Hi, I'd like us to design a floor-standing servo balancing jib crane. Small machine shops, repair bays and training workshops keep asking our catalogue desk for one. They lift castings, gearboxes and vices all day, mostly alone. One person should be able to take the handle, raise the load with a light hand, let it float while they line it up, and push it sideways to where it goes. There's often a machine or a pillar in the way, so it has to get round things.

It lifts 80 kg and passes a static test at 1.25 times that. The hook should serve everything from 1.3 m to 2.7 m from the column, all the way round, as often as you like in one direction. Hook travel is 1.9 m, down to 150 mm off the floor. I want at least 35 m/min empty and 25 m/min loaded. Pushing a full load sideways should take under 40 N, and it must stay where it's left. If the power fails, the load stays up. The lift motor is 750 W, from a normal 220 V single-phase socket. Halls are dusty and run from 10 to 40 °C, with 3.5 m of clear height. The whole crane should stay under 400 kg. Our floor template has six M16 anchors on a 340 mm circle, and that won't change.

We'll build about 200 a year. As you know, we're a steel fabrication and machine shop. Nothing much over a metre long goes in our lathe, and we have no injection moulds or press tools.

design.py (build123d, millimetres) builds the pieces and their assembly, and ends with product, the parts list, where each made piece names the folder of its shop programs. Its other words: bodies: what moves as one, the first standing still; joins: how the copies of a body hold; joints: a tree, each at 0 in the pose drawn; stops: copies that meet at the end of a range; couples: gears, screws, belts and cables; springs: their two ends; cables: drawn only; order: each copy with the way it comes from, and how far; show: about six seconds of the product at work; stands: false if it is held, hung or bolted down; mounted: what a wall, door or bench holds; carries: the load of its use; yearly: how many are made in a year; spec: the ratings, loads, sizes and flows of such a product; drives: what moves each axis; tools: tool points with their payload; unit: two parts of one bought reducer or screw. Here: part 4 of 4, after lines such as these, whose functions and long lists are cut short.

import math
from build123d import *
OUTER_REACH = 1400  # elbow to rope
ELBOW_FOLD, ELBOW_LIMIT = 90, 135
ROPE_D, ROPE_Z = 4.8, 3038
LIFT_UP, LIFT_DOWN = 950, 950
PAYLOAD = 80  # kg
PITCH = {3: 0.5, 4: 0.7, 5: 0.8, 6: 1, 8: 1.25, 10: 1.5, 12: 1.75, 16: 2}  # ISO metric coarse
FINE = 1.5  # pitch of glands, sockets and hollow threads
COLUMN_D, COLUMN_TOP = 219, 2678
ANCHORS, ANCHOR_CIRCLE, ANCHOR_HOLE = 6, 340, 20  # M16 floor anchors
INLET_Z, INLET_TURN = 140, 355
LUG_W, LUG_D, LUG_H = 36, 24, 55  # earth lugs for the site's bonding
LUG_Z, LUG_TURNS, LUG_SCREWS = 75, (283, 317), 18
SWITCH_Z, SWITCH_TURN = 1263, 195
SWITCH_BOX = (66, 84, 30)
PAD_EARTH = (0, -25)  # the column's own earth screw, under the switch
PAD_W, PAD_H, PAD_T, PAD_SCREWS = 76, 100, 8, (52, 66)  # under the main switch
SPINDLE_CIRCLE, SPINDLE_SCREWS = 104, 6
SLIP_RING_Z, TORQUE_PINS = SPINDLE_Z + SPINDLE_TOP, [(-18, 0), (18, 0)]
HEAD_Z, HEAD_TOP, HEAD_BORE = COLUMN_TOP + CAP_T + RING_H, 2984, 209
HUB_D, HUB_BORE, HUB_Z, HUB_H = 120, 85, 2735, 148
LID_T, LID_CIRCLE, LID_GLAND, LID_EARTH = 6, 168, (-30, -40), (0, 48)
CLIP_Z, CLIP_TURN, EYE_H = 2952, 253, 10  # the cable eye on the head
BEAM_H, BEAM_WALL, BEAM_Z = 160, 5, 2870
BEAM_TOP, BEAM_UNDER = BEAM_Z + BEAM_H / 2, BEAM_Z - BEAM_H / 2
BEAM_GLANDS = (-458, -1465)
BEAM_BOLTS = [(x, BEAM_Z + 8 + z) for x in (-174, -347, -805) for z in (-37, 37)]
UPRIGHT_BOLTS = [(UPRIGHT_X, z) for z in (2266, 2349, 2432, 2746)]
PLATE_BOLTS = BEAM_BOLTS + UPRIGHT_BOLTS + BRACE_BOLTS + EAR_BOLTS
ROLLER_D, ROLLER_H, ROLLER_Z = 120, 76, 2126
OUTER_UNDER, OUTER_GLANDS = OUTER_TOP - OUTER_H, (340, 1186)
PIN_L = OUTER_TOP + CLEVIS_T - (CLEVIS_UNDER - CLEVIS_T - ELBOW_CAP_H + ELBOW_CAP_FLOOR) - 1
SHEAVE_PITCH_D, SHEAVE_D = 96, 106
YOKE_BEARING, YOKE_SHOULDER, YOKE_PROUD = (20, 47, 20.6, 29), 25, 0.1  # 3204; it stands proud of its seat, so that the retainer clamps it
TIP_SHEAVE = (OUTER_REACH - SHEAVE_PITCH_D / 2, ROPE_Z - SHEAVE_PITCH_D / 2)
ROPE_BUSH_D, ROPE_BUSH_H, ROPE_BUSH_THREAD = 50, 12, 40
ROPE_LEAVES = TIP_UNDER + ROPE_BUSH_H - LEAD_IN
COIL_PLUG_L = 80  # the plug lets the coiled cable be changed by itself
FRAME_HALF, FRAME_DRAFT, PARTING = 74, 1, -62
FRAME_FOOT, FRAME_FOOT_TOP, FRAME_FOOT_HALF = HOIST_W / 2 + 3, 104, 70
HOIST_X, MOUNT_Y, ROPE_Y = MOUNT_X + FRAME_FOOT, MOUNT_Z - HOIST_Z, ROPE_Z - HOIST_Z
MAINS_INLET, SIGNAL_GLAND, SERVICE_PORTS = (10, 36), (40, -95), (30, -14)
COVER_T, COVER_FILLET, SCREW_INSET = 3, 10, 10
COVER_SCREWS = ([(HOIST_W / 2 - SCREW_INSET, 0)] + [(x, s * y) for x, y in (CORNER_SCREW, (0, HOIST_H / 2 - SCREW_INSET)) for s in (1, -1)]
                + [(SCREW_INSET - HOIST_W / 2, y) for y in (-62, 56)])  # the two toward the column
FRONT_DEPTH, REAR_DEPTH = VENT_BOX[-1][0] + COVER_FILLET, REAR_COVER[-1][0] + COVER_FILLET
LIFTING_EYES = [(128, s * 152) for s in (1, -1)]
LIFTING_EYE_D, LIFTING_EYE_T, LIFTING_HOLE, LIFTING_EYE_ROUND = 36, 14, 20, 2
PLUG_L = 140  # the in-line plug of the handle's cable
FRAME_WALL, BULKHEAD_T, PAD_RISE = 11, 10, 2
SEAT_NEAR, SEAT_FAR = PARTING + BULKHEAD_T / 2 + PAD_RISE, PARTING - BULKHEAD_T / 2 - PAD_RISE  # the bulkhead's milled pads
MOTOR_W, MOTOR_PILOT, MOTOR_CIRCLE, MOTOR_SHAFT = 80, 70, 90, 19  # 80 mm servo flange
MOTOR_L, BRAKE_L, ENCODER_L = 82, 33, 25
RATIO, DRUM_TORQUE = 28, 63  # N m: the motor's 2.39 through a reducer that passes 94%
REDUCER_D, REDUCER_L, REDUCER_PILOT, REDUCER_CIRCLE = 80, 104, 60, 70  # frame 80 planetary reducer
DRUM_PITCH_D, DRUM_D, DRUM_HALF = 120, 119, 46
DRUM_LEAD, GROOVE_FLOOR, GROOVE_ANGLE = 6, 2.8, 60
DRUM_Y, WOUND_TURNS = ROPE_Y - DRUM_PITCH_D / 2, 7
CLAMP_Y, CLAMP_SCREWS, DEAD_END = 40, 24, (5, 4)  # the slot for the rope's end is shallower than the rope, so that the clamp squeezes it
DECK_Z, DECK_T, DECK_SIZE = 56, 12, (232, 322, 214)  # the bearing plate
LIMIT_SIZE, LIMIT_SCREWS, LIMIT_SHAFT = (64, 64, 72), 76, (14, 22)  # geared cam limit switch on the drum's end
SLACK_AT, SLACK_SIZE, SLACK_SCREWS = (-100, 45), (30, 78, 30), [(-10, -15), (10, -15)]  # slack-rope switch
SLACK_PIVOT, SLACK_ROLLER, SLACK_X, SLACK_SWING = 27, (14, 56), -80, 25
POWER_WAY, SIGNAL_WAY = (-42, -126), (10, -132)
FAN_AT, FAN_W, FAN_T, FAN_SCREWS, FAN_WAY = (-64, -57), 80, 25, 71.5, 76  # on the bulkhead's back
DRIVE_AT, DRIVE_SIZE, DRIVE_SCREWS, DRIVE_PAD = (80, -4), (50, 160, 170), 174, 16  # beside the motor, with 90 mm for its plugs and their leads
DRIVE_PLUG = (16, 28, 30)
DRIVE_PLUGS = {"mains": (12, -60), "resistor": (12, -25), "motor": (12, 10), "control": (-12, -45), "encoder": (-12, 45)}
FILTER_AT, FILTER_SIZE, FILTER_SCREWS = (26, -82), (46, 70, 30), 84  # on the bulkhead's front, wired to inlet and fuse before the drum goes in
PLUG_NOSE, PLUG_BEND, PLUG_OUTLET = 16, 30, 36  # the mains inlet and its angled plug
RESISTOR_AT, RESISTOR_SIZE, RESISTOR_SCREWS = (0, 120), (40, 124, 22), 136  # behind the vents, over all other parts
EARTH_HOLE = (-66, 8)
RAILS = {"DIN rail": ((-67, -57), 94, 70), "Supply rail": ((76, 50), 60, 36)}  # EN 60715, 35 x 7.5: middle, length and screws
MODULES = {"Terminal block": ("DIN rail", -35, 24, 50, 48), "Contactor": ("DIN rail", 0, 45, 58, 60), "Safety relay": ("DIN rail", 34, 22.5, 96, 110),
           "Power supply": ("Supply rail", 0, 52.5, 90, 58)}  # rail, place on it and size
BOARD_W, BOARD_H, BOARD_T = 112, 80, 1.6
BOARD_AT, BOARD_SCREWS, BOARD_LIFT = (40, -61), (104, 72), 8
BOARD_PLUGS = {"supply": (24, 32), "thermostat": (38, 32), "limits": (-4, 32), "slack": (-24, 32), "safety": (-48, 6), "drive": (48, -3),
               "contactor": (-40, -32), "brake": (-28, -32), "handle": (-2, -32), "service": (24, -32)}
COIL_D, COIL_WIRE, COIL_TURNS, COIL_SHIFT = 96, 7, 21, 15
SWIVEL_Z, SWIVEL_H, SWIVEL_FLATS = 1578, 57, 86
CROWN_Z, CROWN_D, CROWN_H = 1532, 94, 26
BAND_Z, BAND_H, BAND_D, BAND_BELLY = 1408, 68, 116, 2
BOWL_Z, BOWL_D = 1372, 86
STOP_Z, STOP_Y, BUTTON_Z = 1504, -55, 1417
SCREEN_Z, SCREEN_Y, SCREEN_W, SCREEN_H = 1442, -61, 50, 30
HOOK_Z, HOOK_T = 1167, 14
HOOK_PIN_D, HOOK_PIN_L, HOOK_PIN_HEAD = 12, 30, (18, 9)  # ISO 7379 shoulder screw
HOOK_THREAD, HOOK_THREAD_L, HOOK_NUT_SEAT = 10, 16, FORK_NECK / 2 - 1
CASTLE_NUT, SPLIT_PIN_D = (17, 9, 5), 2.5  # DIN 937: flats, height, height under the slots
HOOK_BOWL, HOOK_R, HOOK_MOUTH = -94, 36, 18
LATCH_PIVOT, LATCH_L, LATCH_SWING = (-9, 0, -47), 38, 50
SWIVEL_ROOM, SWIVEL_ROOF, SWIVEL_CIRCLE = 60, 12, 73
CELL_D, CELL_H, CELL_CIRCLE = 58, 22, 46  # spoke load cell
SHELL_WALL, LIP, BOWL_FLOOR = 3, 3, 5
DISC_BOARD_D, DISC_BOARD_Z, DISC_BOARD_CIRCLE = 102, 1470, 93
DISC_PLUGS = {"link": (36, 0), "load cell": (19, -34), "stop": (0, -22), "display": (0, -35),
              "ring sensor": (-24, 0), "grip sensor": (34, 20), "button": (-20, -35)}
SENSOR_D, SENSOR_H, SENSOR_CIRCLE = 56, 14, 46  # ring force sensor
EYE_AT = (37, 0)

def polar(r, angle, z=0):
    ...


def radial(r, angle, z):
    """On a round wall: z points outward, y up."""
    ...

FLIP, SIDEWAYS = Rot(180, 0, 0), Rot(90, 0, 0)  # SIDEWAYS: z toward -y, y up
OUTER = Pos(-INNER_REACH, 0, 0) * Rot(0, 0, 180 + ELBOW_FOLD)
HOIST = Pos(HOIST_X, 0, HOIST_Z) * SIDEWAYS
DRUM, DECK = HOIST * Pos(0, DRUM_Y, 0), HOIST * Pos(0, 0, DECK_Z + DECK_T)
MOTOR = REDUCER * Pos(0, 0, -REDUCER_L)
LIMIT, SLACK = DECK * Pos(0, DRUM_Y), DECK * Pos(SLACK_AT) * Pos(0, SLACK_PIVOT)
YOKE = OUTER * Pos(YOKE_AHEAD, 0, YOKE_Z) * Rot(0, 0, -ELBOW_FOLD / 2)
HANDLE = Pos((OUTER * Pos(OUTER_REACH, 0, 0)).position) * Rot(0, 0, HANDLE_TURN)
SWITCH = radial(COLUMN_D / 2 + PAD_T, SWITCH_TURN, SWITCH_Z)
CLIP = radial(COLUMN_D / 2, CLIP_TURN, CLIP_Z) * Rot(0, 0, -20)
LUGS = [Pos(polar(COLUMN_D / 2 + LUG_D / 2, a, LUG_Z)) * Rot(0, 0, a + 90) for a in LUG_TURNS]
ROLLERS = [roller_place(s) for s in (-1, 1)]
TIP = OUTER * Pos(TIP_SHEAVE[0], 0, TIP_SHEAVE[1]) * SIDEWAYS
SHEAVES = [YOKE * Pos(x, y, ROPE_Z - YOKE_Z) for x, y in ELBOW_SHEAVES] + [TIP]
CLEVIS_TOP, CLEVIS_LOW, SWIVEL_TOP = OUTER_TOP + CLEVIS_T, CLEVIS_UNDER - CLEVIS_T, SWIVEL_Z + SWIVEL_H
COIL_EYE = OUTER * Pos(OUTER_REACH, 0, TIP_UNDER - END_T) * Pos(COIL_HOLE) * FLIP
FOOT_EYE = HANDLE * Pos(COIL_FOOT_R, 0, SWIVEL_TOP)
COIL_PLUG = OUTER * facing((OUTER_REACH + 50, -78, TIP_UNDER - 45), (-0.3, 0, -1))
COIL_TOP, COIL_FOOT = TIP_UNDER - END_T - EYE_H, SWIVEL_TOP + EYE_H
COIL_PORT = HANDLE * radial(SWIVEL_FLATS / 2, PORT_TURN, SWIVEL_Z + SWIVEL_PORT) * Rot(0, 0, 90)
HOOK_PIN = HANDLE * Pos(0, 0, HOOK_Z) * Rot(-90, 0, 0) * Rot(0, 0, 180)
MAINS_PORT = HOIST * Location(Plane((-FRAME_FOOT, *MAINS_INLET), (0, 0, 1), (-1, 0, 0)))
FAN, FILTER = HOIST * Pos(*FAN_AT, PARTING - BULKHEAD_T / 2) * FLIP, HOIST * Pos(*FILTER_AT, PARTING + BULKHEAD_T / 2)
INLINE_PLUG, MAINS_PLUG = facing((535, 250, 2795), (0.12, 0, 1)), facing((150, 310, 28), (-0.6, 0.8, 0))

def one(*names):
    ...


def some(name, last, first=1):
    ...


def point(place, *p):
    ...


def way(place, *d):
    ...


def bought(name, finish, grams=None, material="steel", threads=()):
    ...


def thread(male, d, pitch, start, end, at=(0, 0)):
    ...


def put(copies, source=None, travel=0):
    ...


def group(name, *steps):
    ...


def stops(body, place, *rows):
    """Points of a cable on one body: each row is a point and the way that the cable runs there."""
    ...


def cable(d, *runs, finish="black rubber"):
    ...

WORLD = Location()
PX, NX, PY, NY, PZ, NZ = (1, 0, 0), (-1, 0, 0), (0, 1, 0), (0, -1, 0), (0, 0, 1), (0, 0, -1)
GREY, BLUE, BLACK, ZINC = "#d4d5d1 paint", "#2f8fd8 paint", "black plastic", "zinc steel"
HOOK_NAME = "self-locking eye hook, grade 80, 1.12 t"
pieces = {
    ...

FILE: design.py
    "Stop nut": bought("ring nut M16x1 for panel switches", BLACK, 1, "PA6", [thread(False, 16, 1, 0, 3)]),
    "Display": bought("OLED display module 1.5 inch, 5 V, I2C", "#20242a plastic", 12, "glass"),
    "Mode button": bought("push button 8 mm, 24 V 0.5 A", "#e8c838 plastic", 3, "PC"),
    "Linear bearing": bought("linear ball bearing LM16UU, 16 x 28 x 37", "steel", 69),
    "Fork pin": bought("slotted spring pin ISO 8752, 5 x 50", "stainless steel", material="stainless spring steel 301"),
    "Hook pin": bought("socket shoulder screw ISO 7379, 12 x 30, M10, class 12.9, drilled for a split pin", "blackened steel",
                       threads=[thread(True, HOOK_THREAD, PITCH[HOOK_THREAD], HOOK_PIN_L / 2, HOOK_PIN_L / 2 + HOOK_THREAD_L)]),
    "Hook nut": bought("thin castle nut DIN 937 M10", ZINC, threads=[thread(False, HOOK_THREAD, PITCH[HOOK_THREAD], 0, CASTLE_NUT[1])]),
    "Split pin": {**bought("split pin ISO 1234, 2.5 x 22", ZINC), "set": True},  # its legs are spread after fitting
    "Hook": bought(HOOK_NAME, "#e0182c paint"),
    "Hook latch": bought(HOOK_NAME, "#e0182c paint"),
}

pieces["Earth lug"]["threads"] = [thread(False, 8, PITCH[8], LUG_H, LUG_H - 16, (s * LUG_SCREWS / 2, 0)) for s in (1, -1)]
pieces["Rope bush"]["threads"] = [thread(True, ROPE_BUSH_THREAD, FINE, ROPE_BUSH_H, 3)]

N_COVER = len(COVER_SCREWS)
N_BOLTS, N_IN_TUBES = len(PLATE_BOLTS), len(BEAM_BOLTS + UPRIGHT_BOLTS)
bodies = {
    "column": one("Base plate"),
    "inner arm": one("Head hub", "Head shell", "Head lid", "Slip ring housing", "Slew seal", "Cable eye", "Hoist stub", "Hoist mount", "Beam", "Elbow boss",
                     "Elbow bearing outer", "Elbow seal", "Drag bush", "Upright", "Foot plate", "Hoist frame", "Reducer case", "Motor stator", "Motor brake",
                     "Motor encoder", "Drum bearing outer", "Drum liner", "Bearing plate", "Limit switch", "Slack switch", "Mains filter", "Braking resistor",
                     "Servo drive", *RAILS, "Earth terminal", *MODULES, "Control board", "Rope guide", "Fuse holder", "Service socket", "Front cover",
                     "Rear cover", "Gland nut", "Mains inlet", "Hoist plug", "Fan", "Filter mat", "Roller guard")
    + some("Cable gland", 3, 2) + some("Wire bush", 5, 2) + some("Switch screw", 6, 5) + ["Earth terminal-3", "Lock washer-5", "Earth screw-2"]
    + [c for name, count in {
        "Slew cup": 2, "Torque sleeve": 2, "Head web": 3, "Lid washer": 6, "Lid screw": 6, "Small gland": 2, "Bumper seat": 2, "Bumper": 2, "Side plate": 2,
        "Spacer": N_BOLTS, "Plate screw": 2 * N_BOLTS, "Rope roller": 3, "Roller pin": 2, "Roller spacer": 2, "Roller bearing inner": 4, "Roller washer": 2,
        "Roller screw": 2, "Pin washer": 2, "Pin nut": 2, "Mount dowel": 2, "Mount washer": 4, "Mount bolt": 4, "Reducer screw": 4, "Motor screw": 4,
        "Liner screw": 3, "Pillar": 4, "Pillar washer": 8, "Pillar screw": 8, "Lock washer": 3, "Device screw": 13, "Board spacer": 4, "Board screw": 4,
        "Guard post": 3, "Post screw": 3, "Guard screw": 3,
        "Guide screw": 2, "Fan screw": 4, "Cover screw": 2 * N_COVER}.items() for c in some(name, count)],
    **{name: [f"Roller-{k}"] + some("Roller bearing outer", 2 * k, 2 * k - 1) for k, name in enumerate(("near roller", "far roller"), 1)},
    "outer arm": one("Outer tube", "Clevis web", "Clevis top", "Clevis bottom", "Felt ring", "End plate", "Coil plate", "Elbow pin", "Pin keeper", "Elbow ring",
                     "Elbow bearing inner", "Elbow nut", "Elbow cap", "Cap screw", "Yoke bearing inner", "Yoke washer", "Yoke screw", "Tip axle", "Rope bush",
                     "Bush nut", "Coiled cable")
    + some("Cable gland", 5, 4) + ["Cable eye-2", f"Spacer-{N_BOLTS + 1}", "Sheave spacer-3"] + some("Plate screw", 2 * N_BOLTS + 2, 2 * N_BOLTS + 1)
    + some("Sheave bearing inner", 6, 5) + some("Axle washer", 4, 3) + some("Axle screw", 4, 3)
    + [c for name, count in {"Clevis cheek": 2, "Tip cheek": 2, "Keeper screw": 2, "Friction pad": 4, "Friction screw": 4, "Friction spring": 4,
                             "Pressure disc": 4, "Axle sleeve": 2}.items() for c in some(name, count)],
    "yoke": one("Sheave yoke", "Yoke bearing outer", "Yoke retainer") + some("Retainer screw", 4) + some("Sheave bearing inner", 4)
    + [c for name in ("Sheave post", "Sheave spacer", "Axle washer", "Axle screw") for c in some(name, 2)],
    **{name: [f"Sheave-{k}"] + some("Sheave bearing outer", 2 * k, 2 * k - 1) for k, name in enumerate(("near sheave", "far sheave", "tip sheave"), 1)},
    "drum": one("Drum", "Reducer output", "Drum key", "Rope clamp", "Drum bearing inner", "Limit switch shaft", "Drive pin") + some("Clamp screw", 2),
    "rotor": one("Motor rotor", "Reducer input", "Hub screw"),
    "swivel head": one("Rope socket", "Socket screw", "Rope ferrule", "Swivel housing", "Coil socket", "Signal slip ring", "Swivel base",
                       "Stem bearing outer", "Thrust race")
    + ["Cable eye-3"] + some("Capsule screw", 3) + some("Swivel screw", 4),
    "handle": one("Stem", "Signal slip ring rotor", "Stem bearing inner", "Thrust washer", "Stem nut", "Crown", "Load cell", "Hood", "Stop button",
                  "Stop nut", "Band", "Display",
                  "Mode button", "Handle board", "Bowl", "Ring sensor", "Grip sensor", "Load rod", "Rod nut", "Grip carrier", "Grip", "Linear bearing",
                  "Hook fork", "Fork pin", "Hook pin", "Hook nut", "Split pin")
    + some("Cell screw", 4) + [c for name in ("Tie rod", "Tapping screw", "Tie screw", "Sensor screw") for c in some(name, 3)],
    "hook": one("Hook"),
    "hook latch": one("Hook latch"),
    "switch knob": one("Main switch knob"),
    "slack lever": one("Slack lever"),
    "fan rotor": one("Fan rotor"),
    "inline plug": one("Inline plug"),
    "coil plug": one("Coil plug"),
}

# All welds are MAG fillet welds, the stainless track ring's with 309L wire.
# Medium thread locker goes on the slip ring's stem, both ends of the load rod, grip carrier and mount bolts,
# and on all screws of spindle, side plates, rollers, roller guard, yoke, axles and drive train.
# The load rod's nut is tightened to 30 N m, the fork to 15.
welds = {
    "Base plate-1": ["Column-1"] + some("Gusset", ANCHORS),
    "Column-1": some("Gusset", ANCHORS) + some("Earth lug", 2) + one("Switch pad", "Track ring"),
    "Mast-1": one("Track ring", "Column cap"),
    "Head hub-1": some("Head web", 2),
    "Head shell-1": some("Head web", 3) + one("Hoist stub", "Beam"),
    "Hoist stub-1": one("Hoist mount"),
    "Beam-1": one("Elbow boss") + some("Bumper seat", 2),
    "Upright-1": one("Foot plate"),
    "Outer tube-1": one("Clevis web", "Clevis top", "End plate") + some("Clevis cheek", 2) + some("Tip cheek", 2),
    **{cheek: one("Clevis web", "Clevis top", "Clevis bottom") for cheek in some("Clevis cheek", 2)},
    "Coil plate-1": some("Tip cheek", 2),
}
presses = {
    "Column cap-1": one("Dust ring"),  # stretched over its seat
    "Switch pad-1": one("Wire bush"),
    **{f"Torque sleeve-{k}": ["Slip ring housing-1", f"Lid screw-{4 + k}"] for k in (1, 2)},
    "Hoist frame-1": some("Wire bush", 3, 2) + some("Mount dowel", 2),
    "Head hub-1": some("Slew cup", 2) + one("Slew seal"),
    "Elbow boss-1": one("Elbow seal", "Drag bush"),
    "Sheave yoke-1": one("Yoke bearing outer") + some("Sheave post", 2),
    **{f"Roller-{k}": some("Roller bearing outer", 2 * k, 2 * k - 1) for k in (1, 2)},
    **{f"Sheave-{k}": some("Sheave bearing outer", 2 * k, 2 * k - 1) for k in (1, 2, 3)},
    "Drum-1": one("Drum bearing inner"),
    "Bearing plate-1": one("Drum bearing outer") + some("Wire bush", 5, 4),
    "Limit switch shaft-1": one("Drive pin"),
    "Swivel base-1": one("Stem bearing outer"),
    "Stem-1": one("Stem bearing inner"),
    "Grip carrier-1": one("Grip"),
    "Fork pin-1": one("Hook fork", "Load rod"),
}
clamps = {"Reducer input-1": one("Motor rotor"), **{f"{rail}-1": one(*[name for name in MODULES if MODULES[name][0] == rail]) for rail in RAILS}}
# The linear bearing is held by retaining compound and the filter mat by its hook tape,
# the rest by silicone, which lets the slip ring's rotor run true on its own bearings.
glues = {"Band-1": one("Display", "Mode button"), "Bowl-1": one("Grip sensor"), "Grip carrier-1": one("Linear bearing"),
         "Stem-1": one("Signal slip ring rotor"), "Clevis bottom-1": one("Felt ring"), "Rear cover-1": one("Filter mat")}
joins = [[a, b, kind] for kind, table in (("weld", welds), ("press", presses), ("clamp", clamps), ("glue", glues)) for a, others in table.items()
         for b in others]

MM_A_DEGREE = math.pi * DRUM_PITCH_D / 360
FRONT, BACK, ALONG, ASIDE, PANEL = way(HOIST, *PZ), way(HOIST, *NZ), way(OUTER, *PX), way(TIP, *PZ), way(HANDLE, *NY)
ACROSS, BEHIND = way(TIP, *NZ), way(HANDLE, *PY)


def hinge(name, on, moves, place, **more):
    return {"name": name, "type": "hinge", "on": on, "moves": moves, "at": point(place, 0, 0, 0), "axis": way(place, *PZ), **more}


joints = [
    hinge("slew", "column", "inner arm", Pos(0, 0, HUB_Z + HUB_H / 2)),
    # The rope passes the elbow's axis within 16 mm at any fold, and turns it with 13 N m at full load, 1 N m with an empty hook.
    # The drag grows with that load: the arm's moment presses the pin into its bush with 9.5 kN (19 N m at friction 0.1), with 2 kN when empty (4 N m).
    # The four pads add 4 N m, and the felt ring 0.7, which isn't counted on for holding.
    # So 23 N m hold the full load, and the empty handle leads the arm with (4 + 4 + 0.7 + 1) / 1.4 = 7 N, 7 degrees off plumb.
    hinge("elbow", "inner arm", "outer arm", OUTER * Pos(0, 0, BEAM_Z), range=[-ELBOW_LIMIT - ELBOW_FOLD, ELBOW_LIMIT - ELBOW_FOLD],
          holds_by=["Friction pad-1", "Elbow boss-1"]),
    hinge("drum", "inner arm", "drum", DRUM, range=[-round(LIFT_UP / MM_A_DEGREE), round(LIFT_DOWN / MM_A_DEGREE)]),
    hinge("rotor", "inner arm", "rotor", MOTOR),
    hinge("yoke", "outer arm", "yoke", YOKE * Pos(0, 0, YOKE_BEARING[2] / 2)),
    {"name": "lift", "type": "cord", "on": "outer arm", "moves": "swivel head", "at": point(OUTER, OUTER_REACH, 0, ROPE_LEAVES), "axis": NZ,
     "range": [-LIFT_UP, LIFT_DOWN]},
    hinge("swivel", "swivel head", "handle", HANDLE * Pos(0, 0, SWIVEL_Z)),
    hinge("hook", "handle", "hook", HANDLE * Pos(0, 0, HOOK_Z) * SIDEWAYS, range=[-60, 60], slack=True),
    hinge("hook latch", "hook", "hook latch", HANDLE * Pos(0, 0, HOOK_Z) * Pos(LATCH_PIVOT) * SIDEWAYS, range=[-LATCH_SWING, 0], holds_by="hand"),
    hinge("main switch", "column", "switch knob", SWITCH * Pos(0, 0, SWITCH_BOX[2]), range=[0, 90], holds_by=one("Main switch", "Main switch knob")),
    # The taut rope holds the lever down. The empty handle (58 N, 48 at a downward start) lets it rise 4 to 9 degrees, with the rope clear of the guide;
    # its contact opens at 18 degrees, 6 mm of lift, when the rope's pull falls under 11 to 22 N.
    hinge("slack lever", "inner arm", "slack lever", SLACK * Pos(0, 0, 10), range=[0, SLACK_SWING], holds_by="load"),
    # Without the filter mat the fan would draw about 35 m3/h in by the rear vents, over motor and drive,
    # and drive it out by the front vents, past the braking resistor.
    # With 87 W lost under the rear cover, the air there would then stay within 8 K of the hall's, and within 15 K at half the flow.
    hinge("fan", "inner arm", "fan rotor", FAN * Pos(0, 0, FAN_T / 2)),
    # The two in-line plugs hang in the handle's cable and swing every way
    hinge("dangle", "inner arm", "inline plug", INLINE_PLUG * Pos(0, 0, PLUG_L), slack=True),
    hinge("coil plug", "outer arm", "coil plug", COIL_PLUG, slack=True),
    *[hinge(name, "inner arm", name, place * Pos(0, 0, ROLLER_H / 2)) for name, place in zip(("near roller", "far roller"), ROLLERS)],
    *[hinge(name, on, name, place) for name, on, place in zip(("near sheave", "far sheave", "tip sheave"), ("yoke", "yoke", "outer arm"), SHEAVES)],
]


def wheel_steps(name, k, place):
    """A roller or sheave with a bearing pressed in from each side."""
    rings = lambda n: [f"{name} bearing inner-{n}", f"{name} bearing outer-{n}"]
    first = -1 if name == "Roller" else 1
    return [put([f"{name}-{k}"]), put(rings(2 * k - 1), way(place, 0, 0, first), 20),
            put([f"{name} spacer-{k}"], way(place, 0, 0, -first), 70), put(rings(2 * k), way(place, 0, 0, -first), 20)]


order = [
    put(one("Base plate")), put(one("Column"), PZ, 50), put(some("Gusset", ANCHORS), PZ, 50),
    *[put([f"Earth lug-{k}"], way(place, *NY), 130) for k, place in enumerate(LUGS, 1)],
    put(one("Switch pad"), way(SWITCH, *PZ), 30),
    group("mast", put(one("Track ring")), put(one("Mast"), PZ, 20), put(one("Column cap"), PZ, 20)), put(["@mast"], PZ, 20),
    put(some("Anchor stud", ANCHORS), PZ, 40), put(some("Anchor washer", ANCHORS), PZ, 50), put(some("Anchor nut", ANCHORS), PZ, 50),
    put(some("Earth nut", 4), PZ, 20), put(some("Earth bolt", 4), PZ, 30),
    put(one("Cable gland"), polar(1, INLET_TURN), 20), put(one("Mains plug"), PZ, 50),
    *[put([copy], way(SWITCH, *PZ), 20) for copy in ("Wire bush-1", "Earth terminal-2", "Lock washer-4", "Earth screw-1")],
    put(one("Main switch", "Main switch knob"), way(SWITCH, *PZ), 20), put(some("Switch screw", 4), way(SWITCH, *PZ), 45),
    put(one("Dust ring"), PZ, 20), put(one("Spindle"), PZ, 40), put(some("Spindle screw", SPINDLE_SCREWS), PZ, 50),
    group("head",
          put(one("Head hub")), put(["Head web-1"], NZ, 30), put(["Head web-2"], PZ, 30), put(one("Head shell"), PZ, 200), put(["Head web-3"], PZ, 20),
          put(one("Hoist stub"), PX, 30), put(one("Hoist mount"), PX, 20), put(one("Beam"), NX, 30), put(one("Elbow boss"), NX, 40),
          put(["Bumper seat-1"], NY, 20), put(["Bumper seat-2"], PY, 20),
          put(one("Slew cone", "Slew cup"), NZ, 70), put(one("Slew seal"), NZ, 40)),
    put(["@head"], PZ, 200),
    put(["Slew cone-2", "Slew cup-2"], PZ, 140), put(one("Tab washer"), PZ, 120), put(one("Slew nut"), PZ, 120),
    put(one("Slip ring stem", "Slip ring housing"), PZ, 120), put(some("Torque sleeve", 2), PZ, 15),
    group("lid", put(one("Head lid")), *[put([copy], NZ, 15) for copy in ("Earth terminal-3", "Lock washer-5", "Earth screw-2")]), put(["@lid"], PZ, 20),
    put(some("Lid washer", 6), PZ, 10), put(some("Lid screw", 6) + one("Small gland"), PZ, 50),
    put(one("Cable eye"), way(CLIP, *PZ), 15), put(some("Cable gland", 3, 2), NZ, 20),
    put(["Bumper-1"], (-1, -1, 0), 20), put(["Bumper-2"], (-1, 1, 0), 20),
    group("leg", put(one("Foot plate")), put(one("Upright"), PZ, 20)),
    put(["@leg"], NX, 80),
    put(some("Spacer", N_IN_TUBES), NY, 100), put(["Side plate-2"], PY, 20), put(some("Plate screw", N_BOLTS + N_IN_TUBES, N_BOLTS + 1), PY, 30),
    put(some("Spacer", N_BOLTS, N_IN_TUBES + 1), NY, 100), put(some("Plate screw", 2 * N_BOLTS, N_BOLTS + N_IN_TUBES + 1), PY, 30),
    put(some("Rope roller", 3), NY, 100), put(["Side plate-1"], NY, 20), put(some("Plate screw", N_BOLTS), NY, 30),
    *[step for k, place in enumerate(ROLLERS, 1) for step in (
        group(f"roller {k}", *wheel_steps("Roller", k, place), put([f"Roller pin-{k}"], PZ, 90), put([f"Roller washer-{k}"], NZ, 10),
              put([f"Roller screw-{k}"], NZ, 25)),
        put([f"@roller {k}"], NZ, 130))],
    put(some("Pin washer", 2), PZ, 40), put(some("Pin nut", 2), PZ, 40),
    put(some("Guard post", 3), NZ, 110), put(some("Post screw", 3), PZ, 50), put(one("Roller guard"), NZ, 20), put(some("Guard screw", 3), NZ, 25),

    put(one("Drag bush"), NZ, 40), put(one("Elbow bearing inner", "Elbow bearing outer"), PZ, 40), put(one("Elbow seal"), PZ, 20), put(one("Elbow ring"), PZ, 20),
    group("outer arm",
          put(one("Outer tube")), put(one("Clevis web"), way(OUTER, *NX), 20), put(["Clevis cheek-1"], ACROSS, 20), put(["Clevis cheek-2"], ASIDE, 20),
          put(one("Clevis top"), PZ, 20), put(one("Clevis bottom"), NZ, 20), put(one("End plate"), ALONG, 20),
          put(["Tip cheek-1"], ASIDE, 20), put(["Tip cheek-2"], ACROSS, 20), put(one("Coil plate"), NZ, 20),
          put(some("Friction screw", 4), NZ, 20), *[put(some(name, 4), PZ, 20) for name in ("Pressure disc", "Friction spring", "Friction pad")],
          put(one("Felt ring"), PZ, 20),
          put(some("Cable gland", 5, 4) + ["Cable eye-2"] + one("Rope bush"), NZ, 20), put(one("Bush nut"), PZ, 15)),
    put(["@outer arm"], ALONG, 150),
    put(one("Elbow pin"), PZ, PIN_L + 10), put(one("Pin keeper"), PZ, 15), put(some("Keeper screw", 2), PZ, 25),
    put(one("Elbow nut"), NZ, 45), put(one("Elbow cap"), NZ, 50), put(one("Cap screw"), NZ, 25),
    group("yoke", put(one("Sheave yoke")), put(one("Yoke bearing inner", "Yoke bearing outer"), NZ, 30), put(some("Sheave post", 2), PZ, 40),
          put(one("Yoke retainer"), NZ, 10), put(some("Retainer screw", 4), NZ, 20)),
    put(["@yoke"], PZ, 30), put(one("Yoke washer"), PZ, 25), put(one("Yoke screw"), PZ, 35),
    *[group(f"sheave {k}", *wheel_steps("Sheave", k, place)) for k, place in enumerate(SHEAVES, 1)],
    put(["@sheave 1"], PZ, 30), put(["@sheave 2"], PZ, 30),
    # The tip sheave and its sleeves are lowered on a short drift, which the axle pushes out
    group("tip", put(["@sheave 3"]), put(["Axle sleeve-1"], ASIDE, 10), put(["Axle sleeve-2"], ACROSS, 10)),
    put(["@tip"], PZ, 130), put(one("Tip axle"), ASIDE, 110),
    put(some("Axle washer", 2), PZ, 10), put(some("Axle screw", 2), PZ, 20),
    put([f"Spacer-{N_BOLTS + 1}"], ALONG, 50), put([f"Plate screw-{2 * N_BOLTS + 1}"], ASIDE, 30), put([f"Plate screw-{2 * N_BOLTS + 2}"], ACROSS, 30),
    put(["Axle washer-3"], ASIDE, 10), put(["Axle screw-3"], ASIDE, 20), put(["Axle washer-4"], ACROSS, 10), put(["Axle screw-4"], ACROSS, 20),

    group("deck",
          put(one("Bearing plate")), put(one("Drum bearing inner", "Drum bearing outer"), BACK, 20),
          put(one("Drum liner"), BACK, 110), put(some("Liner screw", 3), FRONT, 30), put(one("Drum"), BACK, 130),
          put(one("Braking resistor", *RAILS, "Earth terminal") + some("Wire bush", 5, 4), FRONT, 20),
          put(["Lock washer-3"], FRONT, 10), put(some("Device screw", 9, 3), FRONT, 20),
          put(one("Power supply"), PX, 70), *[put(one(name), NX, 110) for name in ("Safety relay", "Contactor", "Terminal block")],
          put(some("Board spacer", 4), FRONT, 15), put(one("Control board"), FRONT, 20), put(some("Board screw", 4), FRONT, 15)),
    group("rear cover", put(one("Rear cover")), put(["Small gland-2"], BACK, 15), put(one("Gland nut"), FRONT, 265),
          put(one("Filter mat"), BACK, 15)),
    group("geared motor",
          put(one("Reducer case", "Reducer output", "Reducer input")), put(one("Motor stator", "Motor rotor", "Motor brake", "Motor encoder"), BACK, 45),
          put(some("Motor screw", 4), BACK, 30), put(one("Hub screw"), NZ, 55), put(one("Drum key"), PX, 15)),
    group("hoist",
          put(one("Hoist frame")), put(some("Wire bush", 3, 2), FRONT, 20), put(some("Mount dowel", 2), NX, 20),
          # the mains side is fitted and wired in the open frame; the filter's and the service socket's leads then rise through the bearing plate
          put(one("Mains inlet"), NX, 20), put(one("Fuse holder", "Service socket"), (1, 0, -1), 45),
          put(one("Mains filter"), FRONT, 140), put(some("Lock washer", 2), FRONT, 140), put(some("Device screw", 2), FRONT, 140),
          put(one("Fan", "Fan rotor"), BACK, 20), put(some("Fan screw", 4), BACK, 40),
          put(["@geared motor"], BACK, 60), put(some("Reducer screw", 4), FRONT, 35),
          put(some("Pillar", 4), FRONT, 150), put(some("Pillar washer", 4), BACK, 20), put(some("Pillar screw", 4), BACK, 30),
          put(one("Servo drive"), BACK, 30), put(some("Device screw", 13, 12), BACK, 20),
          put(["@deck"], FRONT, 150), put(some("Pillar washer", 8, 5), FRONT, 20), put(some("Pillar screw", 8, 5), FRONT, 30),
          put(one("Rope guide"), NX, 20), put(some("Guide screw", 2), NX, 20),
          put(one("Rope clamp"), FRONT, 40), put(some("Clamp screw", 2), FRONT, 40),  # on the rope's end, through the bearing plate's window
          put(one("Slack switch", "Slack lever"), FRONT, 110), put(some("Switch screw", 6, 5), FRONT, 40),
          group("limits", put(one("Limit switch", "Limit switch shaft")), put(one("Drive pin"), PX, 25)), put(["@limits"], FRONT, 35),
          put(some("Device screw", 11, 10), FRONT, 20),
          put(one("Front cover"), FRONT, 135), put(some("Cover screw", N_COVER), FRONT, 20), put(["@rear cover"], BACK, 255),
          put(some("Cover screw", 2 * N_COVER, N_COVER + 1), BACK, 20)),
    put(["@hoist"], PX, 40), put(some("Mount washer", 4), NX, 15), put(some("Mount bolt", 4), NX, 33), put(one("Inline plug"), PX, 50),
    {"put": one("Hoist plug"), "path": [[-12, 0, 0], [0, 0, 50]]},

    group("swivel head",
          put(one("Swivel housing")), put(one("Rope socket") + ["Cable eye-3"], PZ, 20), put(one("Rope ferrule"), NZ, 85),
          put(one("Signal slip ring", "Signal slip ring rotor"), NZ, 50), put(some("Capsule screw", 3), NZ, 55),
          put(one("Coil socket"), way(COIL_PORT, *PZ), 35), put(one("Socket screw"), way(HANDLE, *NX), 35)),
    group("hood", put(one("Hood")), put(one("Stop button"), PANEL, 30), put(one("Stop nut"), BEHIND, 20)),
    group("band", put(one("Band")), put(one("Display", "Mode button"), PANEL, 20), put(one("Handle board"), PZ, 20), put(some("Tapping screw", 3), PZ, 20)),
    group("grip",
          put(one("Bowl")), put(one("Ring sensor"), PZ, 40), put(some("Sensor screw", 3) + one("Grip sensor"), NZ, 30),
          group("sleeve", put(one("Grip carrier")), put(one("Grip"), PZ, 150), put(one("Linear bearing"), NZ, 45)), put(["@sleeve"], NZ, 30)),
    group("handle",
          put(one("Swivel base")), put(one("Stem bearing inner", "Stem bearing outer"), NZ, 15), put(one("Stem"), NZ, 40),
          put(one("Thrust race", "Thrust washer"), PZ, 25), put(one("Stem nut"), PZ, 15), put(["@swivel head"], PZ, 30), put(some("Swivel screw", 4), NZ, 30),
          put(one("Crown"), NZ, 15), put(one("Load cell"), NZ, 15), put(some("Cell screw", 4), NZ, 60), put(some("Tie rod", 3), NZ, 25),
          group("rod", put(one("Load rod")), put(one("Rod nut"), PZ, 30)), put(["@rod"], NZ, 25),
          put(["@hood"], NZ, 330), put(["@band"], NZ, 280), put(["@grip"], NZ, 210), put(some("Tie screw", 3), NZ, 20),
          put(one("Hook fork"), NZ, 30), put(one("Fork pin"), way(HANDLE, *PX), 60), put(one("Hook", "Hook latch"), NZ, 50),
          put(one("Hook pin"), PANEL, 55), put(one("Hook nut"), BEHIND, 20), put(one("Split pin"), way(HOOK_PIN, *PY), 30)),
    put(["@handle"], NZ, 50),
    {"put": one("Coiled cable"), "in_place": "threaded"}, put(one("Coil plug"), way(OUTER, *NY), 60),
]


def wound_rope():
    """From the clamp on the drum's face round the groove, left-handed, to the top of the drum."""
    r, lead = DRUM_PITCH_D / 2, DRUM_LEAD / 360
    turns = [(polar(r, 90 + a, -a * lead), polar(1, 180 + a, -DRUM_LEAD / (2 * math.pi * r))) for a in range(-360 * WOUND_TURNS + 135, 1, 45)]
    dead = DRUM_HALF - DEAD_END[1] / 2
    return stops("drum", DRUM, ((35, CLAMP_Y, dead), NX), ((-38, CLAMP_Y, dead), NX), (polar(r, 170, dead - 2), polar(1, 260)), *turns)


def on_board(name):
    return (BOARD_AT[0] + BOARD_PLUGS[name][0], BOARD_AT[1] + BOARD_PLUGS[name][1], DECK_Z + DECK_T + BOARD_LIFT + BOARD_T)


def on_drive(name):
    return (DRIVE_AT[0] + DRIVE_PLUGS[name][0], DRIVE_AT[1] + DRIVE_PLUGS[name][1], SEAT_FAR - DRIVE_SIZE[2] - DRIVE_PLUG[2])


def round_sheave(body, angle):
    """Where the rope lies in the near sheave's groove, so many degrees past the gap between the two."""
    return stops(body, SHEAVES[0], (polar(SHEAVE_PITCH_D / 2, angle - 90), polar(1, angle)))


def on_disc(name, top):
    return (*DISC_PLUGS[name], DISC_BOARD_Z + top * BOARD_T)


def through(hole, dx, dy, *levels, to=NZ):
    """A cable's points in one of the hoist's wire ways."""
    return [((hole[0] + dx, hole[1] + dy, z), to) for z in levels]


def in_hoist(d, *rows, finish="black rubber"):
    return cable(d, stops("inner arm", HOIST, *rows), finish=finish)


def in_handle(d, *rows):
    return cable(d, stops("handle", HANDLE, *rows))


def in_tube(body, place, under, first, last):
    """Up through one gland, along the tube's floor and down through the other."""
    run = PX if last > first else NX
    s = run[0]
    return stops(body, place, ((first, 0, under - 36), PZ), ((first, 0, under + 10), PZ), ((first + 28 * s, 0, under + 38), run),
                 ((first + 220 * s, 0, under + 12), run),
                 ((last - 220 * s, 0, under + 12), run), ((last - 28 * s, 0, under + 38), run), ((last, 0, under + 10), NZ), ((last, 0, under - 36), NZ))


INLET, WALL_HOLE = radial(COLUMN_D / 2, INLET_TURN, INLET_Z), radial(COLUMN_D / 2, SWITCH_TURN, SWITCH_Z)
ROPE_END = SWIVEL_TOP - SWIVEL_ROOF + 1
SOCKET_Y, MOTOR_Z = DRUM_Y - MOTOR_W / 2 - 13, SEAT_FAR - REDUCER_L
REAR_Z = COVER_T - FRAME_HALF - REAR_DEPTH
FILTER_IN, FILTER_OUT, FILTER_Z = FILTER_AT[0] + FILTER_SIZE[1] / 2, FILTER_AT[0] - FILTER_SIZE[1] / 2, PARTING + (BULKHEAD_T + FILTER_SIZE[2]) / 2
INLET_TAGS, EARTH_WIRE = 12 - FRAME_FOOT, "#9ab82a plastic"

# Supply rails and what hangs on them
#   220 V AC, 5 A (10 A peak), 3 x 1.5 mm2: plug > main switch > slip ring > hoist plug and inlet > fuse > filter > terminals > contactor > servo drive
#   PE: an earth screw each on the switch pad (column), under the head's lid (jib; by the slip ring's third way) and on the bearing plate (hoist)
#   drive output, 4.8 A (17 A peak), 4 x 1 mm2: motor; the encoder and the braking resistor have their own cables to the drive
#   24 V DC, 2.5 A, from the rail supply: control board, safety relay (0.08 A), fan (0.1 A), and the stop rail
#   stop rail, 24 V, 0.7 A: safety relay's two contacts > both final cams of the limit switch > resistor's thermostat >
#     contactor coil (0.13 A), brake (0.5 A) and the drive's safe-torque-off inputs. No processor can hold it on.
#   24 V DC, 0.1 A, with RS-485 and two stop loops, 8 x 0.25 mm2: control board > in-line plug > both arms > coiled cable > signal slip ring > handle board
#   5 V, made on each board: load cell, ring sensor, grip sensor, display and mode button at the handle board
#   The stop button opens both loops of the safety relay, which also finds a short between them and, by its mirror contact, a welded contactor.
#   The limit switch's two working cams, and the slack switch in series with the lower one, go to the drive's travel inhibits; the final cams lie 50 mm further.
#   The brake lifts only while the drive's own brake output and the controller both allow it; the controller reads its voltage back.
#   Each force sensor has its own converter, read 470 times a second, or every 1.4 mm of lift.
#   Lifting is refused over 92 kg, and the drive's torque limit holds a snagged hook to 1.6 times the rated load.
# The first two entries are one rope, 19 x 7, rotation-resistant as the swivel needs it; what is wound on the drum is drawn as it stands
# Cores that leave a cable near its terminals are drawn as one lead
cables = [
    cable(ROPE_D, wound_rope(), finish="zinc steel"),
    cable(ROPE_D, stops("inner arm", WORLD, ((HOIST_X, 0, ROPE_Z), NX)),
          round_sheave("inner arm", -ELBOW_FOLD / 2), round_sheave("yoke", 0), round_sheave("outer arm", ELBOW_FOLD / 2),
          stops("outer arm", OUTER, ((TIP_SHEAVE[0], 0, ROPE_Z), PX), ((OUTER_REACH, 0, TIP_SHEAVE[1]), NZ), ((OUTER_REACH, 0, ROPE_LEAVES), NZ)),
          stops("swivel head", HANDLE, ((0, 0, ROPE_END), NZ)), finish="zinc steel"),
    cable(10, stops("column", MAINS_PLUG, ((0, 0, 0), NZ)),
          stops("column", WORLD, ((164, 230, 10), NY), ((172, 100, 78), (0.2, -1, 0.7)), ((200, 10, 122), (0, -1, 0.4))),
          stops("column", INLET, ((0, 0, 40), NZ), ((0, 0, -20), NZ), ((0, 60, -75), PY)),
          stops("column", WALL_HOLE, ((0, -70, -70), PY), ((0, -5, -15), PZ), ((0, -5, PAD_T + 8), PZ))),
    cable(8, stops("column", WALL_HOLE, ((0, 6, PAD_T + 8), NZ), ((0, 6, -15), NZ), ((0, 70, -75), PY)),
          stops("column", WORLD, ((0, 0, COLUMN_TOP - 100), PZ), ((0, 0, SLIP_RING_Z - 14), PZ))),
    cable(3, stops("column", SWITCH, ((-19, -8, 8), NZ), ((-16, -21, 3), (1, -1, 0)), ((PAD_EARTH[0] - 6, PAD_EARTH[1], 2), PX)), finish=EARTH_WIRE),
    cable(3, stops("inner arm", WORLD, ((0, 28, SLIP_RING_Z + 30), PY), ((14, 50, SLIP_RING_Z + 58), PZ), ((LID_EARTH[0] + 6, LID_EARTH[1], HEAD_TOP - 2), NX)),
          finish=EARTH_WIRE),
    cable(8, stops("inner arm", WORLD, (polar(28, 233, SLIP_RING_Z + 30), polar(1, 233)), ((*LID_GLAND, SLIP_RING_Z + 60), PZ),
                   ((*LID_GLAND, HEAD_TOP + LID_T + 26), PZ), ((4, -44, HEAD_TOP + 62), PX), ((96, -40, HEAD_TOP + 56), (1, 0, -0.2))),
          stops("inner arm", MAINS_PORT, ((0, PLUG_OUTLET + 4, PLUG_BEND), NY), ((0, PLUG_OUTLET, PLUG_BEND), NY))),
    in_hoist(5, ((INLET_TAGS, MAINS_INLET[0], MAINS_INLET[1] - 3), PX), ((-106, -16, 24), (0.2, -1, -0.4)), ((-50, -62, -6), (1, -0.3, -0.2)),
             ((58, -70, -16), PX), ((82, -72, -30), NZ), ((FILTER_IN, -72, FILTER_Z), NX)),  # neutral and earth, inlet to filter
    in_hoist(3, ((INLET_TAGS, MAINS_INLET[0], MAINS_INLET[1] + 3), PX), ((-104, -16, 36), (0.2, -1, 0)), ((-50, -64, 30), (1, -0.4, 0)),
             ((48, -90, 32), (1, -0.6, 0)), ((72, -112, SERVICE_PORTS[0] + 2), (1, -1, 0)), finish="brown plastic"),  # live, inlet to fuse
    in_hoist(3, ((72, -112, SERVICE_PORTS[0] - 2), (-1, 1, 0)), ((66, -96, 10), (0.2, 0.2, -1)), ((78, -92, -28), NZ), ((FILTER_IN, -92, FILTER_Z), NX),
             finish="brown plastic"),  # live, fuse to filter
    in_hoist(5, ((FILTER_OUT, -92, FILTER_Z), NX), ((-36, -102, -20), (-0.4, -0.4, 1)), *through(POWER_WAY, -7, 5, 40, 74, to=PZ),
             ((-72, -118, 94), NX), ((-102, -96, 92), PY), ((-102, -82, 92), PY)),  # filter to terminals
    in_hoist(4, ((-96, -32, 92), PY), ((-88, -12, 96), PX), ((-78, -28, 100), NY)),  # terminals to contactor
    in_hoist(4, ((-102, -32, 98), PY), ((-92, -4, 112), (0.4, 1, 0.6)), ((-40, 56, 150), (1, 0.5, 0.1)), ((25, 84, 146), (1, 0.6, -0.4)),
             ((62, 112, 112), (0.7, 0, -0.7)), ((70, 95, 100), NY)),  # terminals to supply
    in_hoist(3, ((-108, -32, 82), PY), ((-90, -8, 78), PX), ((EARTH_HOLE[0], EARTH_HOLE[1] - 6, DECK_Z + DECK_T + 2), PY), finish=EARTH_WIRE),
    in_hoist(5, ((-64, -86, 106), NY), ((-56, -122, 102), (0.4, -0.7, -0.6)), *through(POWER_WAY, -3, -7, 76, -90), ((30, -132, -200), (0.7, 0.1, -0.7)),
             ((84, -104, -275), (0.3, 0.6, -0.7)), ((92, -78, -293), PY), (on_drive("mains"), PZ)),  # contactor to drive
    in_hoist(4, ((-RESISTOR_SIZE[1] / 2, 108, 84), NX), ((-76, 92, 100), (0, -1, 0.4)), ((-66, 20, 120), (0, -1, 0.3)), ((-62, -30, 140), NY),
             ((-58, -100, 140), (0.2, -1, -0.2)), *through(POWER_WAY, 6, 2, 100, -90), ((36, -122, -200), (0.7, 0.1, -0.7)),
             ((82, -100, -290), (0.3, 0.6, -0.7)), ((92, -52, -305), PY), (on_drive("resistor"), PZ), finish="white plastic"),
    in_hoist(7, (on_drive("motor"), NZ), ((76, 0, -298), (-1, -0.6, 0)), ((46, -28, -290), (-0.5, -0.8, 0.5)), ((18, -62, MOTOR_Z - MOTOR_L + 12), (-0.7, 0, 0.7)),
             ((0, SOCKET_Y, MOTOR_Z - MOTOR_L + 20), PY), finish="orange plastic"),
    in_hoist(5, (on_drive("encoder"), NZ), ((60, 10, -312), NY), ((24, -50, -306), (-1, -0.3, 0.1)),
             ((0, SOCKET_Y, MOTOR_Z - MOTOR_L - BRAKE_L - ENCODER_L + 12), PY), finish="green plastic"),
    in_hoist(4, (on_board("brake"), PZ), ((8, -110, 104), NY), *through(SIGNAL_WAY, -6, 6, 80, -140),
             ((0, SOCKET_Y - 25, MOTOR_Z - MOTOR_L - BRAKE_L + 16), PY), ((0, SOCKET_Y, MOTOR_Z - MOTOR_L - BRAKE_L + 16), PY)),
    in_hoist(7, (on_board("drive"), PZ), ((70, -98, 116), (-0.8, -0.7, 0)), *through(SIGNAL_WAY, 6, 4, 84, -110), ((50, -104, -230), (0.3, 0.3, -1)),
             ((66, -70, -295), PY), (on_drive("control"), PZ), finish="grey plastic"),
    in_hoist(4, ((72, 5, 104), NY), ((68, -14, 104), NY), (on_board("supply"), NZ), finish="red plastic"),
    *[in_hoist(2, ((60 + k, 5, 108), NY), ((51 + k, -30, 112), (-0.3, -1, 0)), ((9 + k, -100, 118), (-0.4, -1, -0.2)), *through(SIGNAL_WAY, k - 11, -2, 88, -76),
               ((k - 7, -108, -98), (-0.3, 1, 0)), ((FAN_AT[0] + FAN_W / 2, FAN_AT[1] - 27 + k, SEAT_FAR - 8), NX), finish=core)
      for k, core in ((0, "red plastic"), (2.5, "black plastic"))],  # supply to fan, 24 V and 0 V
    in_hoist(3, (on_board("contactor"), PZ), ((-16, -112, 108), NX), ((-46, -114, 108), NX), ((-54, -86, 108), PY)),
    in_hoist(5, (on_board("safety"), PZ), ((-8, -85, 122), NY), ((-18, -124, 126), NX), ((-30, -105, 128), PY), finish="yellow plastic"),
    in_hoist(3, ((-56, -28, 104), PY), ((-50, 4, 114), (0.6, 0, 0.6)), ((-40, -9, 124), NY), finish="yellow plastic"),  # mirror contact
    in_hoist(5, ((20, DRUM_Y - LIMIT_SIZE[1] / 2, 112), NY), ((30, -24, 104), (0.4, -0.4, -1)), (on_board("limits"), NZ), finish="grey plastic"),
    in_hoist(5, ((-94, SLACK_AT[1] - SLACK_SIZE[1] / 2, 90), NY), ((-80, -6, 104), (0.7, 0, 0.7)), ((-46, 14, 146), (1, 0, 0.3)), ((0, -2, 148), (0.7, -0.7, 0)),
             (on_board("slack"), NZ), finish="grey plastic"),
    in_hoist(3, ((RESISTOR_SIZE[1] / 2, 112, 86), PX), ((100, 104, 90), (0.7, -0.7, 0)), ((109, 70, 92), NY), ((109, 10, 96), NY), ((92, -22, 104), (-1, -0.6, 0)),
             (on_board("thermostat"), NZ), finish="white plastic"),
    in_hoist(3, ((81, -121, SERVICE_PORTS[1]), (-1, 1, 0)), ((50, -108, -8), (-1, 0, 0.3)), *through(SIGNAL_WAY, -1, 10, 34, 80, to=PZ),
             ((40, -104, 104), (1, 0.5, 0)), (on_board("service"), NZ), finish="grey plastic"),
    cable(COIL_WIRE, stops("inner arm", HOIST, (on_board("handle"), PZ), ((38, -93, 100), PZ), ((26, -119, 124), (-0.5, -1, 0)),
                           *through(SIGNAL_WAY, 0, -7, 98, -140),
                           ((*SIGNAL_GLAND, REAR_Z + 25), NZ), ((*SIGNAL_GLAND, REAR_Z - 30), NZ), ((85, -125, REAR_Z - 62), (1, -0.6, 0))),
          stops("inner arm", WORLD, ((495, 295, 2765), (0.7, -0.7, -0.2))), stops("inline plug", INLINE_PLUG, ((0, 0, 0), PZ), ((0, 0, PLUG_L), PZ)),
          stops("inner arm", WORLD, ((505, 170, 3030), (-0.4, -0.7, 0.7))),
          stops("inner arm", HOIST, *[((*LIFTING_EYES[0], PARTING + s * LIFTING_EYE_T), PZ) for s in (-1, 1)], ((72, 188, 10), (-1, 0.2, 0.7))),
          stops("inner arm", WORLD, ((290, -45, 3142), (-1, -0.2, 0)), ((64, -90, 3041), (-1, -0.15, -0.7))),
          stops("inner arm", CLIP, ((0, 12, EYE_H), NY), ((0, -12, EYE_H), NY)),
          stops("inner arm", WORLD, ((-170, -85, 2782), (-0.8, 0.2, -0.7)), ((-385, -35, 2702), (-1, 0.3, 0))),
          in_tube("inner arm", WORLD, BEAM_UNDER, *BEAM_GLANDS), stops("inner arm", WORLD, ((BEAM_GLANDS[1] - 8, -12, 2650), (-0.2, -0.3, -1))),
          stops("outer arm", OUTER, ((130, 75, 2530), (1, -0.5, 0))), in_tube("outer arm", OUTER, OUTER_UNDER, *OUTER_GLANDS),
          stops("outer arm", OUTER, ((1300, -35, 2735), (1, -0.4, 0))),
          stops("coil plug", COIL_PLUG, ((0, 0, COIL_PLUG_L), NZ), ((0, 0, 0), NZ)),
          stops("outer arm", COIL_EYE, ((0, 36, EYE_H), NY), ((0, 0, EYE_H), NY))),
    cable(COIL_WIRE, stops("swivel head", FOOT_EYE, ((0, 0, EYE_H), PY), ((0, 8, EYE_H), PY), ((-22, 48, 5), (-1, 0.4, -0.25)), ((-88, 28, -18), (-0.6, -1, -0.3))),
          stops("swivel head", COIL_PORT, ((0, 26, 10), NY), ((0, 18, 10), NY))),
    cable(3, stops("swivel head", COIL_PORT, ((0, 0, -12), NZ), ((0, 0, 11 - SWIVEL_FLATS / 2), NZ))),
    in_handle(3, ((0, 0, SWIVEL_TOP - SWIVEL_ROOF - 34), NZ), ((0, 0, CROWN_Z + 18), NZ), ((11, 0, CROWN_Z + 7), PX), ((25, 0, CROWN_Z + 7), PX),
              ((36, 0, CROWN_Z - 4), NZ), (on_disc("link", 1), NZ)),
    in_handle(2.5, (polar(CELL_D / 2, 300, CROWN_Z - 12), polar(1, 300)), (polar(39, 300, CROWN_Z - 22), NZ), (on_disc("load cell", 1), NZ)),
    in_handle(2.5, ((0, STOP_Y + 19, STOP_Z), PY), ((0, -22, STOP_Z - 14), NZ), (on_disc("stop", 1), NZ)),
    in_handle(2.5, ((0, SCREEN_Y + 10, SCREEN_Z), PY), (on_disc("display", 0), PZ)),
    *[in_handle(1.2, ((s, 11.5 - BAND_D / 2, BUTTON_Z), PY), ((s - 12, -33, BUTTON_Z + 14), (-0.5, 0, 1)), (Vector(on_disc("button", 0)) + (s, 0), PZ))
      for s in (-1, 1)],
    in_handle(2.5, ((-24, 0, BOWL_Z + BOWL_FLOOR + SENSOR_H), PZ), (on_disc("ring sensor", 0), PZ)),
    in_handle(2.5, ((*EYE_AT, BOWL_Z + 24), PZ), (on_disc("grip sensor", 0), PZ)),
]

HOOK_SEAT = point(HANDLE, 0, 0, HOOK_Z + HOOK_BOWL + 3 - HOOK_MOUTH)

product = {
    "name": "80 kg servo balancing jib crane",
    "yearly": 200,
    "pieces": pieces,
    "bodies": bodies,
    "joins": joins,
    "joints": joints,
    "stops": [{"joint": "elbow", "at": side * ELBOW_LIMIT - ELBOW_FOLD, "between": [f"Clevis cheek-{k}", f"Bumper-{k}"]} for k, side in ((1, 1), (2, -1))],
    "couples": [{"follows": "rotor", "drive": "drum", "ratio": RATIO, "between": ["Reducer input-1", "Reducer output-1"], "unit": True},
                {"follows": "yoke", "drive": "elbow", "ratio": -0.5, "cable": True},
                {"follows": "lift", "drive": "drum", "ratio": MM_A_DEGREE, "drum": "Drum-1"}],
    # The peak is what the reducer bears; 107 rpm is 40 m/min of rope
    "drives": [{"joint": "drum", "by": ["Motor stator-1", "Motor rotor-1"], "rated": DRUM_TORQUE, "peak": 110, "speed": 640, "brake": True}],
    "tools": [{"on": "Hook-1", "at": HOOK_SEAT, "payload_kg": PAYLOAD}],
    "springs": [{"copy": "Coiled cable-1", "from": ["outer arm", point(HANDLE, -COIL_SHIFT, 0, COIL_TOP)],
                 "to": ["swivel head", point(HANDLE, -COIL_SHIFT, 0, COIL_FOOT)]}],
    "cables": cables,
    "order": order,
    "show": [{"move": {"elbow": 35, "drum": 480}, "seconds": 1.4}, {"move": {"drum": -30, "swivel": 60}, "seconds": 1.2},
             {"move": {"slew": 70, "elbow": -105}, "seconds": 2}, {"move": {"drum": 420, "swivel": 0}, "seconds": 1},
             {"move": {"drum": 0, "slew": 0, "elbow": 0}, "seconds": 1.6}],
    "carries": [{"on": ["Hook-1"], "at": HOOK_SEAT, "newtons": round(PAYLOAD * 9.81)}],
    "stands": False,
    # The anchors go 125 mm into the concrete and are drawn only above it
    "mounted": one("Base plate") + some("Anchor stud", ANCHORS),
    "spec": {"grams": 285000, "volts": 220, "watts": 750, "mates": [["Base plate-1", f"PCD {ANCHOR_CIRCLE}"]],
             "work": [{"drive": "drum", "by": "motor", "out": "lift", "travel": LIFT_UP + LIFT_DOWN,
                       "newtons": round(PAYLOAD * 9.81), "rated": 1000 * DRUM_TORQUE}],
             "loads": [{"on": "Hook-1", "at": HOOK_SEAT, "newtons": round(1.25 * PAYLOAD * 9.81), "way": NZ}]},  # the proof load
}
